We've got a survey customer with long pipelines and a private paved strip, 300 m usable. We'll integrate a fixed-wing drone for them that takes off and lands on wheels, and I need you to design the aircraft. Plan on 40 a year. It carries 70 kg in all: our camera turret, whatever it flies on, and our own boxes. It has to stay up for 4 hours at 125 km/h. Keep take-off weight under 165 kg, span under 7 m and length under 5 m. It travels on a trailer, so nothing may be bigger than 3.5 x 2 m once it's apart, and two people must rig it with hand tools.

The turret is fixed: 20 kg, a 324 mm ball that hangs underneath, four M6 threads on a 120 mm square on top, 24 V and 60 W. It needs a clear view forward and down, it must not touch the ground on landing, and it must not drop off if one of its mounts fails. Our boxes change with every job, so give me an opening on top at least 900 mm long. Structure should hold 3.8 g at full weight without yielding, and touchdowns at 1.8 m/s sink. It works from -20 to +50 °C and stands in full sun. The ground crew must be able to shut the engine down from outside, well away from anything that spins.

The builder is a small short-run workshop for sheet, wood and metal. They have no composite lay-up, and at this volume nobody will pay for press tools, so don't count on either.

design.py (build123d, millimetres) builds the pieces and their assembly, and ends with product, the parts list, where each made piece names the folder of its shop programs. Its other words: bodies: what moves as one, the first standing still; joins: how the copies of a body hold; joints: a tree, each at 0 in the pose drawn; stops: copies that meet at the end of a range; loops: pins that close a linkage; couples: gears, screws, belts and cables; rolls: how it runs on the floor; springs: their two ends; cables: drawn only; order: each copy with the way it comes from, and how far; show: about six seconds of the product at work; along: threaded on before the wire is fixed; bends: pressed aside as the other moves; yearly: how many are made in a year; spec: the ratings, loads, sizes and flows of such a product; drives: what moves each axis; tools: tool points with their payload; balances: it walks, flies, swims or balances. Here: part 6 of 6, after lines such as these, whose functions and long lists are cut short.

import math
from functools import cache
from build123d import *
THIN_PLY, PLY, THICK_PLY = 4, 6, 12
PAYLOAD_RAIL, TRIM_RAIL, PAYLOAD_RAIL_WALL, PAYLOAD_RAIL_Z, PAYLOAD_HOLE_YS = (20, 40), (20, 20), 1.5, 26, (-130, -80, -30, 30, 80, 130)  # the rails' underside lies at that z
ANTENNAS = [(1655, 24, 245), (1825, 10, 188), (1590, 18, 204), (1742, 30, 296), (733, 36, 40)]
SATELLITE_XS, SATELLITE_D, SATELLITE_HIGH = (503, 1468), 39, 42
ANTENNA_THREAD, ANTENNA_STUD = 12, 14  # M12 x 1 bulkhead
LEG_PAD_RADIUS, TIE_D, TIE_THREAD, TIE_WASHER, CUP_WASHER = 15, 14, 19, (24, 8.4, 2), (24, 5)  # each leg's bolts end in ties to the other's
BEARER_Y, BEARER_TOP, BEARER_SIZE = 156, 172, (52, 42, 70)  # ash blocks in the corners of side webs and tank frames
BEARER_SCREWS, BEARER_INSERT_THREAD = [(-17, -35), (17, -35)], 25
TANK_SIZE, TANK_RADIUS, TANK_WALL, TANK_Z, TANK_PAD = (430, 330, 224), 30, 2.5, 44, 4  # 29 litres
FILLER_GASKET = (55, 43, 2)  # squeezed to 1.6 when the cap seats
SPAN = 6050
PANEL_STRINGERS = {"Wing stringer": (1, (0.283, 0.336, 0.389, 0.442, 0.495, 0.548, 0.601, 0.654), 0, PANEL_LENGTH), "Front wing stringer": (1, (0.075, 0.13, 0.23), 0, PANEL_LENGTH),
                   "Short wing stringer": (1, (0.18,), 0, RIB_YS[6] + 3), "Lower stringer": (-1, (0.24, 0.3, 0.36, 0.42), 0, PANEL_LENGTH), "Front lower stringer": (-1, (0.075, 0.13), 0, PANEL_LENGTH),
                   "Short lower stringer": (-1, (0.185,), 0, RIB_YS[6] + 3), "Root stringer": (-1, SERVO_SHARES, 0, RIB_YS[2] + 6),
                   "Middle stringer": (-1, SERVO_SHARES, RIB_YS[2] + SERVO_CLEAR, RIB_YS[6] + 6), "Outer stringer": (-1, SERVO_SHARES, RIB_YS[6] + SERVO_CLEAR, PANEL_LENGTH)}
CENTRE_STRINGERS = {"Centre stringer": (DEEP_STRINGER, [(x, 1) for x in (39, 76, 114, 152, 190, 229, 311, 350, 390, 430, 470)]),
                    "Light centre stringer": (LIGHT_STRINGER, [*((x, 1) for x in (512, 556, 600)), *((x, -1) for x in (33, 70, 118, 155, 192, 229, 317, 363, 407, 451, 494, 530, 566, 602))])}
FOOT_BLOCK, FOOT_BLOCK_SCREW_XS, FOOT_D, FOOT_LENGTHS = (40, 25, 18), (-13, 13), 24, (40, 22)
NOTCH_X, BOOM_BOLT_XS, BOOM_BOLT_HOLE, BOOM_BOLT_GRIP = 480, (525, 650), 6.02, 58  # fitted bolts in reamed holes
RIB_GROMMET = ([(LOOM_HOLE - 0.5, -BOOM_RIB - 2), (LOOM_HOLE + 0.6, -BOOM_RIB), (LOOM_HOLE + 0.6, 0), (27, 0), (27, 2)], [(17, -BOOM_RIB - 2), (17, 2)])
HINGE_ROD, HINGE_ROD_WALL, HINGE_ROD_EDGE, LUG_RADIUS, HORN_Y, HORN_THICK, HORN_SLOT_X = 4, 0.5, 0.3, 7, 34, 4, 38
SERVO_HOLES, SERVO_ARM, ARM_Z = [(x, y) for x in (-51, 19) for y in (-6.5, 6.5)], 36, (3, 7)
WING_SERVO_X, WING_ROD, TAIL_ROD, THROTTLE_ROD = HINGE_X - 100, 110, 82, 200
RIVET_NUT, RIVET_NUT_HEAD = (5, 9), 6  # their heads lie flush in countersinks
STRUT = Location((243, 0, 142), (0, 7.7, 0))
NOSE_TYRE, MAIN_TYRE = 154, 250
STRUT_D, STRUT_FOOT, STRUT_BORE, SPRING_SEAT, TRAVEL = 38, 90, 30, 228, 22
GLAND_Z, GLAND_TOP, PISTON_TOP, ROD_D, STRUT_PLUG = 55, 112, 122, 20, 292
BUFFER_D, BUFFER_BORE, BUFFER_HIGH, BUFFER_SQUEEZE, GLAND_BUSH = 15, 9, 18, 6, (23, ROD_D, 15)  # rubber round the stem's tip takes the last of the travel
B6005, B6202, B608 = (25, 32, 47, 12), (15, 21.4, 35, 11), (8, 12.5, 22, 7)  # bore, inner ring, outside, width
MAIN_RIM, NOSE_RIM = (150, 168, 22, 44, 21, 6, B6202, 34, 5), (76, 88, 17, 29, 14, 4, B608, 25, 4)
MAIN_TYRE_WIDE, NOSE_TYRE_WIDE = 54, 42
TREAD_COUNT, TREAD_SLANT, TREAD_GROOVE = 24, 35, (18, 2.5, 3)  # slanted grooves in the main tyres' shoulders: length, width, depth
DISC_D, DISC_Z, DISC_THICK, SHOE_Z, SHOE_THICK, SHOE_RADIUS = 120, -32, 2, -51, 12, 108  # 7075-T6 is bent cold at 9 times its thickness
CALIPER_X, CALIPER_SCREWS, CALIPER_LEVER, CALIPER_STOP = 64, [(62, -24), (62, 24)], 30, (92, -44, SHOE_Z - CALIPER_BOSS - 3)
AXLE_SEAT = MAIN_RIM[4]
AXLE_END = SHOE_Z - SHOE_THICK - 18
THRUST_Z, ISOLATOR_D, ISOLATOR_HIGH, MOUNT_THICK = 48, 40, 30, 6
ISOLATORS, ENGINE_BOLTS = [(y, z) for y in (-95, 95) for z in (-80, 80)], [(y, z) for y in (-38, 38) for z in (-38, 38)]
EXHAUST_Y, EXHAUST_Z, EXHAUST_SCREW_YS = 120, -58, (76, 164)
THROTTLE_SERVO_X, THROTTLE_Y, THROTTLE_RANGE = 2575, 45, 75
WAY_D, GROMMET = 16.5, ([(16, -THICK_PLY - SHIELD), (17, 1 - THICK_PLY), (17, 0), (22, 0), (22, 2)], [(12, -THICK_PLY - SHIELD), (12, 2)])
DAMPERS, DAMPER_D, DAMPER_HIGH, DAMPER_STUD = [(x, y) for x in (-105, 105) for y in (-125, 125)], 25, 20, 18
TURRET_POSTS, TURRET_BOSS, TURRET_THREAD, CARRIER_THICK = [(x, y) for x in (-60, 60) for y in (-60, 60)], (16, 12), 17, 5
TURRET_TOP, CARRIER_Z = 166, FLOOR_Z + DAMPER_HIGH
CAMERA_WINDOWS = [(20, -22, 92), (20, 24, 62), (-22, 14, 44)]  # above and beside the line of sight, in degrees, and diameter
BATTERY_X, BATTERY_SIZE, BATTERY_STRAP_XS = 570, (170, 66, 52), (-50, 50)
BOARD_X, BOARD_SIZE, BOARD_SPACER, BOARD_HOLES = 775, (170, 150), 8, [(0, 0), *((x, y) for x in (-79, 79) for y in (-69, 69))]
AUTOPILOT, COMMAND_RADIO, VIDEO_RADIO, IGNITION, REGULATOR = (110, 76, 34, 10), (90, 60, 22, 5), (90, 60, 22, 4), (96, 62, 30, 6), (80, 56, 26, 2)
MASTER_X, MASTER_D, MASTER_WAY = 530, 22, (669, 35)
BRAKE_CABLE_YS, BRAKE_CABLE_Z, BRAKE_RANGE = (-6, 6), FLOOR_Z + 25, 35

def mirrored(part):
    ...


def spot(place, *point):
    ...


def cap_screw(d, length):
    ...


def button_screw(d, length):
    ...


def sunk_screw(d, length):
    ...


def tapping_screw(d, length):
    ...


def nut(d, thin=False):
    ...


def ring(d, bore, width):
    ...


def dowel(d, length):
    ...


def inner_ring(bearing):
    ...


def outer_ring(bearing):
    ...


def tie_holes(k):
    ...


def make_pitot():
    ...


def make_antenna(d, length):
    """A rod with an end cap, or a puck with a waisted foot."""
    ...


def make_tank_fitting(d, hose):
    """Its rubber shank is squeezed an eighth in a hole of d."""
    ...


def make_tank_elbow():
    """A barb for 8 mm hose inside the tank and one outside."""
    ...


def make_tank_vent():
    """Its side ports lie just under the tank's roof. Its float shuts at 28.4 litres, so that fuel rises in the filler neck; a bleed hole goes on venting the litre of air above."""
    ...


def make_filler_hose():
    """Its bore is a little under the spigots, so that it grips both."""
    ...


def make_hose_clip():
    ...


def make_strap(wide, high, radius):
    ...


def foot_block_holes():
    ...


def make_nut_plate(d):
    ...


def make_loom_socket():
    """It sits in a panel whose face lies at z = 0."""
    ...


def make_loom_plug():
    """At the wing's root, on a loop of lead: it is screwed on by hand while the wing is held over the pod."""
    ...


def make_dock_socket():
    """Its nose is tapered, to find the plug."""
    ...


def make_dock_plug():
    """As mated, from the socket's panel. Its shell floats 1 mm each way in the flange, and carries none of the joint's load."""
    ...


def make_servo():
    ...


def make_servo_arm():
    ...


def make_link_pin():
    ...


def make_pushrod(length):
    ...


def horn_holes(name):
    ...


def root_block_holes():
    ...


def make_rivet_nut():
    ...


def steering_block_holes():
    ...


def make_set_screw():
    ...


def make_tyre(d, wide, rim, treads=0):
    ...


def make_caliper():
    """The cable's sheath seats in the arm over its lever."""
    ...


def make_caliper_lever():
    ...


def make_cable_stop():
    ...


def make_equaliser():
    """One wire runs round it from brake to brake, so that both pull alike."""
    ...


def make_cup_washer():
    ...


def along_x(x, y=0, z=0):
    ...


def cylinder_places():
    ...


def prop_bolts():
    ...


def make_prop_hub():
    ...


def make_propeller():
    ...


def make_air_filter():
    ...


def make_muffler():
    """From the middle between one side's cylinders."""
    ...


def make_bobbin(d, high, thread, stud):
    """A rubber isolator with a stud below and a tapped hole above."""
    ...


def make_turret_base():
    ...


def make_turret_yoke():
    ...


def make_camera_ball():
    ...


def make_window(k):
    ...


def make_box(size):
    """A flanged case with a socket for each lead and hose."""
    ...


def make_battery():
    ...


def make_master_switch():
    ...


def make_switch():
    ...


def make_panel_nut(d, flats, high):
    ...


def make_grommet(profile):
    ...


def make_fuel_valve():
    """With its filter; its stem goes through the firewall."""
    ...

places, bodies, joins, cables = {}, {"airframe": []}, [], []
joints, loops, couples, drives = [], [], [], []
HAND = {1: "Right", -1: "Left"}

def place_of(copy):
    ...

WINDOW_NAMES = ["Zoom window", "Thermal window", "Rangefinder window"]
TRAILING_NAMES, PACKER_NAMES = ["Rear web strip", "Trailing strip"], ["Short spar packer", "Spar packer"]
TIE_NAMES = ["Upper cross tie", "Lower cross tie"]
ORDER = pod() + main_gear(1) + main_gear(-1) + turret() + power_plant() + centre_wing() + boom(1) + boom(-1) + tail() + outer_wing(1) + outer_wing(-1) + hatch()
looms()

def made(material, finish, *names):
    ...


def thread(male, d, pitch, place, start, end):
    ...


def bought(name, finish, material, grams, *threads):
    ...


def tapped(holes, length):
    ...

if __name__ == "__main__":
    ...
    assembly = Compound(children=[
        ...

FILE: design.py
        *[at * make_prop_hub() for at in places["Propeller hub"]],  # Propeller hub
        *[at * make_servo_arm() for at in places["Throttle lever"]],  # Throttle lever
        *[at * make_air_filter() for at in places["Air filter"]],  # Air filter
        *[at * make_muffler() for at in places["Muffler"]],  # Muffler
        *[at * make_propeller() for at in places["Propeller"]],  # Propeller
        *[at * make_bobbin(ISOLATOR_D, ISOLATOR_HIGH, 8, 23) for at in places["Engine isolator"]],  # Engine isolator
        *[at * make_bobbin(DAMPER_D, DAMPER_HIGH, 6, DAMPER_STUD) for at in places["Turret damper"]],  # Turret damper
        *[at * make_turret_base() for at in places["Turret base"]],  # Turret base
        *[at * make_turret_yoke() for at in places["Turret yoke"]],  # Turret yoke
        *[at * make_camera_ball() for at in places["Camera ball"]],  # Camera ball
        *[at * make_window(0) for at in places["Zoom window"]],  # Zoom window
        *[at * make_window(1) for at in places["Thermal window"]],  # Thermal window
        *[at * make_window(2) for at in places["Rangefinder window"]],  # Rangefinder window
        *[at * make_servo() for at in places["Servo"]],  # Servo
        *[at * make_servo_arm() for at in places["Servo arm"]],  # Servo arm
        *[at * make_link_pin() for at in places["Link pin"]],  # Link pin
        *[at * make_pushrod(TAIL_ROD) for at in places["Pushrod 82"]],  # Pushrod 82
        *[at * make_pushrod(WING_ROD) for at in places["Pushrod 110"]],  # Pushrod 110
        *[at * make_pushrod(THROTTLE_ROD) for at in places["Pushrod 200"]],  # Pushrod 200
        *[at * make_tyre(MAIN_TYRE, MAIN_TYRE_WIDE, MAIN_RIM, TREAD_COUNT) for at in places["Main tyre"]],  # Main tyre
        *[at * make_tyre(NOSE_TYRE, NOSE_TYRE_WIDE, NOSE_RIM) for at in places["Nose tyre"]],  # Nose tyre
        *[at * make_caliper() for at in places["Right brake caliper"]],  # Right brake caliper
        *[at * mirrored(make_caliper()) for at in places["Left brake caliper"]],  # Left brake caliper
        *[at * make_caliper_lever() for at in places["Caliper lever"]],  # Caliper lever
        *[at * make_equaliser() for at in places["Brake equaliser"]],  # Brake equaliser
        *[at * make_cable_stop() for at in places["Cable stop"]],  # Cable stop
        *[at * ring(*GLAND_BUSH) for at in places["Gland bush"]],  # Gland bush
        *[at * ring(BUFFER_D, BUFFER_BORE, BUFFER_HIGH) for at in places["Strut buffer"]],  # Strut buffer
        *[at * inner_ring(B6005) for at in places["Bearing 6005 inner ring"]],  # Bearing 6005 inner ring
        *[at * outer_ring(B6005) for at in places["Bearing 6005 outer ring"]],  # Bearing 6005 outer ring
        *[at * inner_ring(B6202) for at in places["Bearing 6202 inner ring"]],  # Bearing 6202 inner ring
        *[at * outer_ring(B6202) for at in places["Bearing 6202 outer ring"]],  # Bearing 6202 outer ring
        *[at * inner_ring(B608) for at in places["Bearing 608 inner ring"]],  # Bearing 608 inner ring
        *[at * outer_ring(B608) for at in places["Bearing 608 outer ring"]],  # Bearing 608 outer ring
        *[at * make_antenna(*ANTENNAS[0][1:]) for at in places["Video antenna"]],  # Video antenna
        *[at * make_antenna(*ANTENNAS[1][1:]) for at in places["Beacon antenna"]],  # Beacon antenna
        *[at * make_antenna(*ANTENNAS[2][1:]) for at in places["Telemetry antenna"]],  # Telemetry antenna
        *[at * make_antenna(*ANTENNAS[3][1:]) for at in places["Command antenna"]],  # Command antenna
        *[at * make_antenna(*ANTENNAS[4][1:]) for at in places["Radar altimeter"]],  # Radar altimeter
        *[at * make_antenna(SATELLITE_D, SATELLITE_HIGH) for at in places["Satellite antenna"]],  # Satellite antenna
        *[at * make_pitot() for at in places["Pitot tube"]],  # Pitot tube
        *[at * make_battery() for at in places["Battery"]],  # Battery
        *[at * make_strap(2 * BATTERY_SIZE[1], BATTERY_SIZE[2] + PLY, 1.5) for at in places["Battery strap"]],  # Battery strap
        *[at * make_strap(TANK_SIZE[1], TANK_SIZE[2] + TANK_PAD + THIN_PLY, TANK_RADIUS) for at in places["Tank strap"]],  # Tank strap
        *[at * make_box(AUTOPILOT) for at in places["Autopilot"]],  # Autopilot
        *[at * make_box(COMMAND_RADIO) for at in places["Command radio"]],  # Command radio
        *[at * make_box(VIDEO_RADIO) for at in places["Video radio"]],  # Video radio
        *[at * make_box(IGNITION) for at in places["Ignition unit"]],  # Ignition unit
        *[at * make_box(REGULATOR) for at in places["Regulator"]],  # Regulator
        *[at * make_switch() for at in places["Ignition switch"]],  # Ignition switch
        *[at * make_panel_nut(6, 8, 2) for at in places["Switch nut"]],  # Switch nut
        *[at * make_master_switch() for at in places["Master switch"]],  # Master switch
        *[at * make_panel_nut(MASTER_D, 25, 3) for at in places["Master switch nut"]],  # Master switch nut
        *[at * make_loom_socket() for at in places["Loom socket"]],  # Loom socket
        *[at * make_loom_plug() for at in places["Loom plug"]],  # Loom plug
        *[at * make_dock_socket() for at in places["Dock socket"]],  # Dock socket
        *[at * make_dock_plug() for at in places["Dock plug"]],  # Dock plug
        *[at * make_fuel_valve() for at in places["Fuel valve"]],  # Fuel valve
        *[at * make_tank_elbow() for at in places["Tank elbow"]],  # Tank elbow
        *[at * make_tank_vent() for at in places["Tank vent valve"]],  # Tank vent valve
        *[at * make_filler_hose() for at in places["Filler hose"]],  # Filler hose
        *[at * make_hose_clip() for at in places["Hose clip"]],  # Hose clip
        *[at * make_tank_fitting(14, 8) for at in places["Hose fitting"]],  # Hose fitting
        *[at * ring(6, 3.2, BOARD_SPACER) for at in places["Board spacer"]],  # Board spacer
        *[at * make_cup_washer() for at in places["Cup washer"]],  # Cup washer
        *[at * ring(*TIE_WASHER) for at in places["Tie washer"]],  # Tie washer
        *[at * make_nut_plate(3) for at in places["Nut plate M3"]],  # Nut plate M3
        *[at * make_nut_plate(6) for at in places["Nut plate M6"]],  # Nut plate M6
        *[at * cap_screw(6, 66) for at in places["Fitted bolt 6x66"]],  # Fitted bolt 6x66
        *[at * make_rivet_nut() for at in places["Rivet nut"]],  # Rivet nut
        *[at * make_grommet(GROMMET) for at in places["Grommet"]],  # Grommet
        *[at * make_grommet(RIB_GROMMET) for at in places["Rib grommet"]],  # Rib grommet
        *[at * nut(16, True) for at in places["Valve nut"]],  # Valve nut
        *[at * ring(*FILLER_GASKET) for at in places["Filler gasket"]],  # Filler gasket
        *[at * nut(ANTENNA_THREAD, True) for at in places["Antenna nut"]],  # Antenna nut
        *[at * nut(4) for at in places["Lock nut M4"]],  # Lock nut M4
        *[at * nut(5) for at in places["Lock nut M5"]],  # Lock nut M5
        *[at * nut(6) for at in places["Lock nut M6"]],  # Lock nut M6
        *[at * nut(8) for at in places["Lock nut M8"]],  # Lock nut M8
        *[at * nut(12) for at in places["Lock nut M12"]],  # Lock nut M12
        *[at * make_set_screw() for at in places["Set screw M5x6"]],  # Set screw M5x6
        *[at * dowel(5, 20) for at in places["Dowel 5x20"]],  # Dowel 5x20
        *[at * dowel(6, 36) for at in places["Dowel 6x36"]],  # Dowel 6x36
        *[at * cap_screw(4, 16) for at in places["Cap screw M4x16"]],  # Cap screw M4x16
        *[at * cap_screw(5, 12) for at in places["Cap screw M5x12"]],  # Cap screw M5x12
        *[at * cap_screw(5, 16) for at in places["Cap screw M5x16"]],  # Cap screw M5x16
        *[at * cap_screw(5, 20) for at in places["Cap screw M5x20"]],  # Cap screw M5x20
        *[at * cap_screw(5, 45) for at in places["Cap screw M5x45"]],  # Cap screw M5x45
        *[at * cap_screw(6, 16) for at in places["Cap screw M6x16"]],  # Cap screw M6x16
        *[at * cap_screw(6, 60) for at in places["Cap screw M6x60"]],  # Cap screw M6x60
        *[at * cap_screw(6, 90) for at in places["Cap screw M6x90"]],  # Cap screw M6x90
        *[at * cap_screw(8, 16) for at in places["Cap screw M8x16"]],  # Cap screw M8x16
        *[at * cap_screw(8, 20) for at in places["Cap screw M8x20"]],  # Cap screw M8x20
        *[at * cap_screw(8, 60) for at in places["Cap screw M8x60"]],  # Cap screw M8x60
        *[at * cap_screw(8, 65) for at in places["Cap screw M8x65"]],  # Cap screw M8x65
        *[at * cap_screw(8, 80) for at in places["Cap screw M8x80"]],  # Cap screw M8x80
        *[at * button_screw(3, 10) for at in places["Button screw M3x10"]],  # Button screw M3x10
        *[at * button_screw(3, 12) for at in places["Button screw M3x12"]],  # Button screw M3x12
        *[at * button_screw(3, 16) for at in places["Button screw M3x16"]],  # Button screw M3x16
        *[at * button_screw(6, 12) for at in places["Button screw M6x12"]],  # Button screw M6x12
        *[at * button_screw(8, 25) for at in places["Button screw M8x25"]],  # Button screw M8x25
        *[at * sunk_screw(8, 70) for at in places["Countersunk screw M8x70"]],  # Countersunk screw M8x70
        *[at * tapping_screw(2.9, 6.5) for at in places["Tapping screw 2.9x6.5"]],  # Tapping screw 2.9x6.5
        *[at * tapping_screw(2.9, 9.5) for at in places["Tapping screw 2.9x9.5"]],  # Tapping screw 2.9x9.5
        *[at * tapping_screw(2.9, 16) for at in places["Tapping screw 2.9x16"]],  # Tapping screw 2.9x16
        *[at * tapping_screw(3.5, 9.5) for at in places["Tapping screw 3.5x9.5"]],  # Tapping screw 3.5x9.5
        *[at * tapping_screw(3.5, 13) for at in places["Tapping screw 3.5x13"]],  # Tapping screw 3.5x13
        *[at * tapping_screw(4.2, 25) for at in places["Tapping screw 4.2x25"]],  # Tapping screw 4.2x25
    ])

HERE, COARSE = Location(), {3: 0.5, 4: 0.7, 5: 0.8, 6: 1, 8: 1.25, 12: 1.75}
STANDARDS = {"Cap screw": "ISO4762", "Button screw": "ISO7380", "Tapping screw": "TAPPING", "Set screw": "ISO4026", "Lock nut": "ISO10511", "Countersunk screw": "ISO10642", "Dowel": "ISO2338"}
ENGINE_UNIT = "550 cc two-stroke gasoline motor, flat four, 36 kW, with 28 V 500 W generator"
SERVO_UNIT = "brushless servo actuator 24 V, 12 N m peak, IP67, CAN"
TURRET_UNIT = "camera turret with pan and tilt servo motor drives, 24 V 60 W, slip ring, H.264 video on an Ethernet socket"
CALIPER_UNIT = "cable disc brake caliper"
STUD = thread(True, ANTENNA_THREAD, 1, HERE, 0, -ANTENNA_STUD)
PIECES = {
    **made("ASA", "#a3b1c8 paint", "Front belly", "Rear belly", "Nose deck", "Bay deck", "Rear deck", "Hatch", "Right centre upper skin", "Left centre upper skin", "Right centre lower skin",
           "Left centre lower skin", "Right wing upper skin", "Left wing upper skin", "Right inner lower skin", "Left inner lower skin", "Right outer lower skin", "Left outer lower skin",
           "Right tip upper skin", "Left tip upper skin", "Right tip lower skin", "Left tip lower skin", "Right boom shell", "Left boom shell", "Right foot shell", "Left foot shell",
           "Right fin outer skin", "Left fin outer skin", "Right fin inner skin", "Left fin inner skin", "Flap skin A", "Flap skin B", "Aileron skin A", "Aileron skin B", "Ruddervator skin A",
           "Ruddervator skin B", "Right servo hatch", "Left servo hatch"),
    **made("PA12", "#a3b1c8 paint", "Right wing fairing", "Left wing fairing", "Boom stub", "Upper boom fairing", "Lower boom fairing", "Fin fillet"),
    **made("plywood", "plywood", "Nose frame", "Gear frame", "Front bay frame", "Rear bay frame", "Bay end frame", "Bulkhead cheek", "Leg frame", "Saddle bow", "Front tank frame", "Rear tank frame", "Firewall",
           "Leg pad", "Bay floor", "Tank floor", "Sill rail", "Hatch rail", "Keelson", "Side web", "Chine rail", "Cover frame", "Gear brace", "Front hatch bow", "Rear hatch bow", "Deck clasp pad",
           "Hatch clasp pad", "Gear deck", "Gear cheek", "Centre rib", "End rib", "Socket plate", "Boom bulkhead", "Rear spar", "Wing rib 1", "Wing rib 2", "Wing rib 3", "Wing rib 4", "Wing rib 5", "Wing rib 6",
           "Wing rib 7", "Wing rib 8", "Wing rib 9", "Tip rib", "Servo hatch frame", "Flap rib 1", "Flap rib 2", "Flap rib 3", "Aileron rib 1", "Aileron rib 2", "Aileron rib 3",
           "Ruddervator rib 1", "Rear fin spar", "Fin hinge rib", "Tail top rib", "Tail middle rib"),
    **made("PA12", "white plastic", "Front keel pad", "Rear keel pad", "Joiner nose", "Spigot nose"),
    **made("spruce", "spruce", *CENTRE_STRINGERS, "Short centre stringer", *TRAILING_NAMES, *PACKER_NAMES, *PANEL_STRINGERS, "Gear cleat", "Centre nose strip", "Wing nose strip", "Boom seam strip"),
    **made("ash", "ash", "Wing bearer", "Lock block"),
    **made("ash", "#0e1420 paint", "Right leg", "Left leg"),
    **made("aluminium 7075-T6", "#0e1420 paint", "Right outer leg facing", "Left outer leg facing", "Right inner leg facing", "Left inner leg facing"),
    **made("aluminium 6061-T6", "aluminium", "Bolt insert", "Bearer insert", "Upper cross tie", "Lower cross tie", "Payload rail", "Trim rail", "Nose cone", "Filler neck", "Foot block", "Front wing foot",
           "Rear wing foot", "Joiner sleeve", "Thick sleeve seat", "Thin sleeve seat", "Wing pin", "Boom spar", "Tail spigot", "Root block", "Foot beam", "Boom bush", "Hatch hook", "Strut tube",
           "Strut gland", "Steering block", "Fork", "Strut collar", "Tiller", "Torque link", "Nose rim half", "Tiller spacer", "Steering spacer", "Nose spacer", "Nose hub spacer",
           "Main hub spacer", "Axle collar", "Disc spacer", "Main rim pilot", "Nose rim pilot", "Engine mount", "Turret carrier", "Turret post", "Pressure plate", "Flap horn", "Aileron horn",
           "Ruddervator horn"),
    **made("aluminium 7075-T6", "aluminium", "Centre spar", "Saddle rib", "Inner boom rib", "Outer boom rib", "Front fin spar", "Tail splice", "Right axle shoe", "Left axle shoe", "Piston rod",
           "Wing joiner", "Outer spar"),
    **made("aluminium 6061-T6", "black paint", "Main rim half"),
    **made("aluminium 6061-T6", "#5a2a3a paint", "Filler cap"),
    **made("aluminium 5052-H32", "#a3b1c8 paint", "Service cover", "Horn plate"),
    **made("aluminium 5052-H32", "aluminium", "Vapour screen", "Leg cap"),
    **made("stainless steel 304", "stainless steel", "Heat shield", "Hatch clasp", "Brake disc", "Wing hinge rod", "Fin hinge rod"),
    **made("alloy steel 42CrMo4", "zinc steel", "Axle"),
    **made("spring steel", "blackened steel", "Strut spring"),
    **made("phosphor bronze", "bronze", "Hinge bush"),
    **made("HDPE", "white plastic", "Fuel tank"),
    **made("foam", "black rubber", "Tank pad"),
    **made("ASA", "dark grey plastic", "Board hood"),
    **made("FR4", "green plastic", "Power board"),
    "Engine": bought(ENGINE_UNIT, "aluminium", "aluminium A356", 11000, *(thread(False, 8, 1.25, along_x(0, y, z), 0, 18) for y, z in ENGINE_BOLTS),
                     *(thread(False, 6, 1, at * Pos(0, y, EXHAUST_Z), 0, 14) for at in cylinder_places() for y in EXHAUST_SCREW_YS)),
    "Propeller hub": bought(ENGINE_UNIT, "aluminium", "aluminium 7075-T6", 350, *(thread(False, 8, 1.25, Pos(x, y, 0), 0, -15) for x, y in prop_bolts())),
    "Throttle lever": bought(ENGINE_UNIT, "aluminium", "aluminium 6061-T6", 8, thread(False, 4, 0.7, Pos(SERVO_ARM, 0, 0), *ARM_Z)),
    "Air filter": bought("clamp-on air filter 88 x 72, 50 mm neck", "dark grey paint", "rubber", 110),
    "Muffler": bought("twin-inlet muffler for the 550 cc engine", "aluminium", "aluminium 6061-T6", 420),
    "Propeller": bought("laminated beech pusher propeller 32 x 28", "beech", "beech", 620),
    "Engine isolator": bought("rubber bobbin mount 40 x 30 M8", "black rubber", "rubber", 70, thread(True, 8, 1.25, HERE, 0, -23), thread(False, 8, 1.25, HERE, ISOLATOR_HIGH, ISOLATOR_HIGH - 12.8)),
    "Turret damper": bought("rubber bobbin mount 25 x 20 M6", "black rubber", "rubber", 22, thread(True, 6, 1, HERE, 0, -DAMPER_STUD), thread(False, 6, 1, HERE, DAMPER_HIGH, DAMPER_HIGH - 9.6)),
    "Turret base": bought(TURRET_UNIT, "#a3b5b0 paint", "aluminium 6061-T6", 3000, *(thread(False, 6, 1, Pos(x, y, TURRET_TOP + TURRET_BOSS[1]), 0, -TURRET_THREAD) for x, y in TURRET_POSTS)),
    "Turret yoke": bought(TURRET_UNIT, "#a3b5b0 paint", "aluminium 6061-T6", 5000),
    "Camera ball": bought(TURRET_UNIT, "#a3b5b0 paint", "aluminium 6061-T6", 11900),
    **{name: bought(TURRET_UNIT, "#16202c paint", "glass", round(d * d / 170)) for name, (*_, d) in zip(WINDOW_NAMES, CAMERA_WINDOWS)},
    "Servo": bought(SERVO_UNIT, "black paint", "aluminium 6061-T6", 220),
    "Servo arm": bought(SERVO_UNIT, "aluminium", "aluminium 6061-T6", 8, thread(False, 4, 0.7, Pos(SERVO_ARM, 0, 0), *ARM_Z)),
    "Link pin": bought("hardened shoulder screw 5 x 6 M4", "zinc steel", "alloy steel 42CrMo4", 3, thread(True, 4, 0.7, HERE, 0, -4)),
    **{f"Pushrod {length}": bought(f"M4 pushrod with two rod ends, {length} mm between centres", "stainless steel", "stainless steel 304", 6 + length // 10) for length in (TAIL_ROD, WING_ROD, THROTTLE_ROD)},
    "Main tyre": bought("foam-filled tyre 250 x 54", "black rubber", "rubber", 520),
    "Nose tyre": bought("foam-filled tyre 154 x 42", "black rubber", "rubber", 230),
    **{f"{hand} brake caliper": bought(CALIPER_UNIT, "black paint", "aluminium A380", 165, *(thread(False, 5, 0.8, Pos(x, y, SHOE_Z), 0, 12) for x, y in CALIPER_SCREWS)) for hand in HAND.values()},
    "Brake equaliser": bought("cable pulley 13 x 5.6, 5 mm bore", "brass", "brass C360", 3),
    "Cable stop": bought("flanged sheath stop for 4 mm brake cable", "aluminium", "aluminium 6061-T6", 1),
    "Gland bush": bought("PTFE-lined plain bush 20 x 23 x 15", "bronze", "sintered bronze", 11),
    "Strut buffer": bought("hollow rubber buffer 15 x 9 x 18", "black rubber", "rubber", 3),
    "Caliper lever": bought(CALIPER_UNIT, "black paint", "aluminium A380", 15),
    **{f"Bearing {number} {race} ring": {"bought": f"BEARING {number}"} for number in (6005, 6202, 608) for race in ("inner", "outer")},
    "Video antenna": bought("glass-fibre rod antenna 2.4 GHz", "white plastic", "PVC", 70, STUD),
    "Beacon antenna": bought("whip antenna 433 MHz", "black plastic", "TPU", 25, STUD),
    "Telemetry antenna": bought("rod antenna 900 MHz", "grey plastic", "ABS", 45, STUD),
    "Command antenna": bought("glass-fibre rod antenna 1.4 GHz", "white plastic", "PVC", 100, STUD),
    "Radar altimeter": bought("radar altimeter sensor 5 V", "black plastic", "ABS", 50, STUD),
    "Satellite antenna": bought("helical GNSS antenna", "black plastic", "ABS", 30, STUD),
    "Antenna nut": {"bought": "ISO4035 M12x1"},
    "Pitot tube": bought("pitot-static tube 6 x 120, for two hoses", "stainless steel", "stainless steel 304", 20),
    "Battery": bought("lithium-ion battery pack 6S 22.2 V 12 Ah with protection and thermistor", "blue plastic", "PVC", 1250),
    "Battery strap": bought("webbing strap 25 mm with buckle, 0.5 m", "black fabric", "fabric", 15),
    "Tank strap": bought("webbing strap 25 mm with buckle, 1.3 m", "black fabric", "fabric", 35),
    "Autopilot": bought("autopilot 12 V 8 W with inertial sensors, two GNSS inputs, pitot and static ports", "black paint", "aluminium 6061-T6", 260),
    "Command radio": bought("three-band command radio 12 V 10 W, with antenna sockets for 1.4 GHz, 900 MHz and 433 MHz", "aluminium", "aluminium 6061-T6", 140),
    "Video radio": bought("video radio 12 V 15 W, 20 Mbit/s, with Ethernet, data, supply and antenna sockets", "aluminium", "aluminium 6061-T6", 140),
    "Ignition unit": bought("sealed four-cylinder CDI ignition unit 12 V 15 W", "aluminium", "aluminium 6061-T6", 320),
    "Regulator": bought("generator rectifier and regulator 25.5 V 20 A", "black paint", "aluminium 6061-T6", 230),
    "Ignition switch": bought("sealed toggle switch 28 V 5 A, M6 x 0.75 bushing", "stainless steel", "brass C360", 6, thread(True, 6, 0.75, HERE, 8, 0)),
    "Switch nut": bought("panel nut M6 x 0.75", "stainless steel", "brass C360", 0.5, thread(False, 6, 0.75, HERE, 0, 2)),
    "Master switch": bought("sealed latching push switch, two poles 28 V 20 A, M22 x 1", "stainless steel", "stainless steel 304", 45, thread(True, MASTER_D, 1, HERE, -26, 0)),
    "Master switch nut": bought("panel nut M22 x 1", "stainless steel", "brass C360", 4, thread(False, MASTER_D, 1, HERE, 0, 3)),
    "Loom socket": bought("keyed circular panel socket, 8 poles 13 A, M18 x 1 coupling", "black plastic", "PA6", 12, thread(True, 18, 1, HERE, 12, 2)),
    "Loom plug": bought("keyed circular cable plug, 8 poles 13 A, M18 x 1 coupling ring", "black plastic", "PA6", 14, thread(False, 18, 1, HERE, 3, 12)),
    "Dock socket": bought("keyed blind-mate panel socket, 8 poles 13 A", "black plastic", "PA6", 12),
    "Dock plug": bought("keyed blind-mate flange plug, 8 poles 13 A, floating 1 mm each way", "black plastic", "PA6", 16),
    "Fitted bolt 6x66": bought(f"close-tolerance socket bolt M6 x 66, ground shank 6 h6 x {BOOM_BOLT_GRIP}", "zinc steel", "alloy steel 42CrMo4", 17, thread(True, 6, 1, HERE, -66, -BOOM_BOLT_GRIP)),
    "Fuel valve": bought("fuel solenoid valve 12 V 4 W with filter", "aluminium", "aluminium 6061-T6", 110, thread(True, 16, 1.5, along_x(0), 0, 22)),
    "Valve nut": {"bought": "ISO4035 M16x1.5"},
    "Filler gasket": bought("FKM flat gasket 55 x 43 x 2", "black rubber", "rubber FKM", 3),
    "Grommet": bought("silicone sleeve grommet 17 x 12", "black rubber", "silicone", 2),
    "Tank elbow": bought("push-in tank elbow with FKM grommet, barbed inside and outside for 8 mm hose", "black plastic", "rubber FKM", 10),
    "Tank vent valve": bought("push-in fill-limit and roll-over vent valve with float, bleed hole and FKM grommet, for 8 mm hose", "black plastic", "rubber FKM", 14),
    "Filler hose": bought("petrol filler hose, 25 mm bore, 330 long", "black rubber", "rubber NBR", 110),
    "Hose clip": bought("worm-drive hose clip DIN 3017, 25 to 40, band 9", "stainless steel", "stainless steel 304", 16),
    "Hose fitting": bought("push-in tank fitting with FKM grommet, for 8 mm hose", "black plastic", "rubber FKM", 5),
    "Board spacer": bought("nylon spacer 6 x 3.2 x 8", "white plastic", "PA6", 0.2),
    "Cup washer": bought("solid countersunk finishing washer M8, 90 degrees, 24 x 5", "aluminium", "aluminium 6061-T6", 4),
    "Tie washer": bought("large washer ISO 7093 M8, 24 x 2", "zinc steel", "mild steel S235", 6),
    **{f"Nut plate M{d}": bought(f"bond-on self-locking nut plate M{d}", "zinc steel", "mild steel S235", grams, thread(False, d, COARSE[d], HERE, 0, d + 1.5)) for d, grams in ((3, 2), (6, 6))},
    "Rib grommet": bought("silicone sleeve grommet 22 x 17", "black rubber", "silicone", 2),
    "Rivet nut": bought("rivet nut M3 with small countersunk head, 6 x 90 degrees", "aluminium", "aluminium 5052-H32", 0.3, thread(False, 3, 0.5, HERE, -4, -RIVET_NUT[1])),
    **{name: {"bought": f"{standard} {name.split()[-1]}", **({"finish": "stainless steel"} if kind == "Countersunk screw" else {})} for name in places for kind, standard in STANDARDS.items() if name.startswith(kind)},
}

# Threads that the machines cut
THREADS = {
    "Bolt insert": [thread(False, 8, 1.25, HERE, 0, 14.5)], "Foot block": tapped(foot_block_holes(), FOOT_BLOCK[1]),
    "Filler neck": [thread(False, 42, 1.5, HERE, 1.4, -10)], "Filler cap": [thread(True, 42, 1.5, HERE, -10, -2.5)], "Steering block": tapped(steering_block_holes(), 7),
    "Strut tube": [thread(False, 32, 1.5, HERE, STRUT_FOOT, GLAND_TOP)], "Strut gland": [thread(True, 32, 1.5, HERE, GLAND_TOP, STRUT_FOOT + 3)],
    "Root block": tapped(root_block_holes(), THICK_PLY), "Bearer insert": [thread(False, 8, 1.25, HERE, BEARER_SIZE[2], BEARER_SIZE[2] - BEARER_INSERT_THREAD)],
    **{name: tapped(tie_holes(k), TIE_THREAD - 2.5) for k, name in enumerate(TIE_NAMES)},
    "Axle": [thread(True, 12, 1.75, HERE, AXLE_END, SHOE_Z - 4), thread(True, 12, 1.75, HERE, AXLE_SEAT + 19, AXLE_SEAT + 3)],
    **{f"{kind.capitalize()} horn": tapped(horn_holes(kind), HORN_THICK) for kind in ("flap", "aileron", "ruddervator")},
}

product = {
    "name": "Twin-boom pusher drone",
    "yearly": 40,
    "pieces": {name: {**piece, "threads": THREADS[name]} if name in THREADS else piece for name, piece in PIECES.items()},
    "bodies": bodies,
    # Screws in metal threads without a lock nut have thread locker, and the propeller's are wired; neither is listed as a join
    # "glue" is solvent cement between the skins, and filled epoxy everywhere else
    "joins": joins,
    "joints": joints,
    "stops": [{"joint": "suspension", "at": 0, "between": ["Piston rod-1", "Strut gland-1"]}, {"joint": "suspension", "at": TRAVEL, "between": ["Piston rod-1", "Strut tube-1"]}],
    "bends": [["Strut buffer-1", "Strut tube-1"]],
    "loops": loops,
    "couples": couples,
    "springs": [{"copy": "Strut spring-1", "from": ["suspension", spot(STRUT, 0, 0, PISTON_TOP)], "to": ["steering", spot(STRUT, 0, 0, SPRING_SEAT)]}],
    "rolls": {"along": [-1, 0, 0], "wheels": [["nose wheel", "Nose tyre-1"], ["right wheel", "Main tyre-1"], ["left wheel", "Main tyre-2"]]},
    "drives": drives,
    "tools": [{"on": "Payload rail-1", "at": spot(place_of("Payload rail-1"), 0, 0, PAYLOAD_RAIL[1] / 2), "payload_kg": 70}],
    "balances": True,
    # 24 V bus: the 20 A generator regulator, and two 6S packs through the master switch; each has a 25 A fuse, and diodes keep any from feeding another. The packs are charged on the ground
    #   10 A to each wing loom (flap, aileron and, through the boom, ruddervator servo; 2.5 A peak each, drivers and encoders built in, CAN)
    #   5 A each to the steering, brake and throttle servos and to the turret (pan and tilt drivers and slip ring built in)
    # Zoom and thermal video go by a shielded Ethernet lead from the turret's second socket to the video radio
    # 12 V from three 3 A converters, each behind its own fuse: the radios (2.1 A); the autopilot (0.7 A); the ignition and the fuel valve (1.8 A)
    # Stop circuit: the autopilot's relay and the outside switch, in series, cut ignition and fuel; the relay closes only once the wheels' weights are entered and balance, it holds through a reset of 3 s, and the servos stay powered
    "cables": cables,
    "order": ORDER,
    "show": [
        {"move": {"right aileron": 20, "left aileron": -20, "right ruddervator": 25, "left ruddervator": -25, "steering": 30, "propeller": 360}, "seconds": 1},
        {"move": {"right aileron": -20, "left aileron": 20, "right ruddervator": -25, "left ruddervator": 25, "steering": -30, "propeller": 900, "pan": -90, "tilt": 150}, "seconds": 1.2},
        {"move": {"right aileron": 0, "left aileron": 0, "right ruddervator": 0, "left ruddervator": 0, "steering": 0, "right flap": 30, "left flap": 30, "propeller": 1620, "pan": 50, "tilt": 130, "throttle": 30}, "seconds": 1.2},
        {"move": {"roll": 900, "propeller": 3960, "throttle": THROTTLE_RANGE, "right ruddervator": -20, "left ruddervator": -20, "pan": -40}, "seconds": 1.8, "steady": True},
        {"move": {"roll": 1100, "propeller": 4320, "throttle": 0, "brake servo": BRAKE_RANGE, "right ruddervator": 0, "left ruddervator": 0, "right flap": 0, "left flap": 0}, "seconds": 0.8},
    ],
    # It balances at 30 % of the mean chord with an empty tank and at 33 % with a full one. Up to 15 kg more go on the rear payload rail, which reaches the front limit of 20 %.
    # Of the full 29 kg, 20 go there and 9 on the trim rail behind the tank: it then balances at 24 % empty and 27 % full
    "spec": {"size": [4340, SPAN, None], "grams": 85000},
}
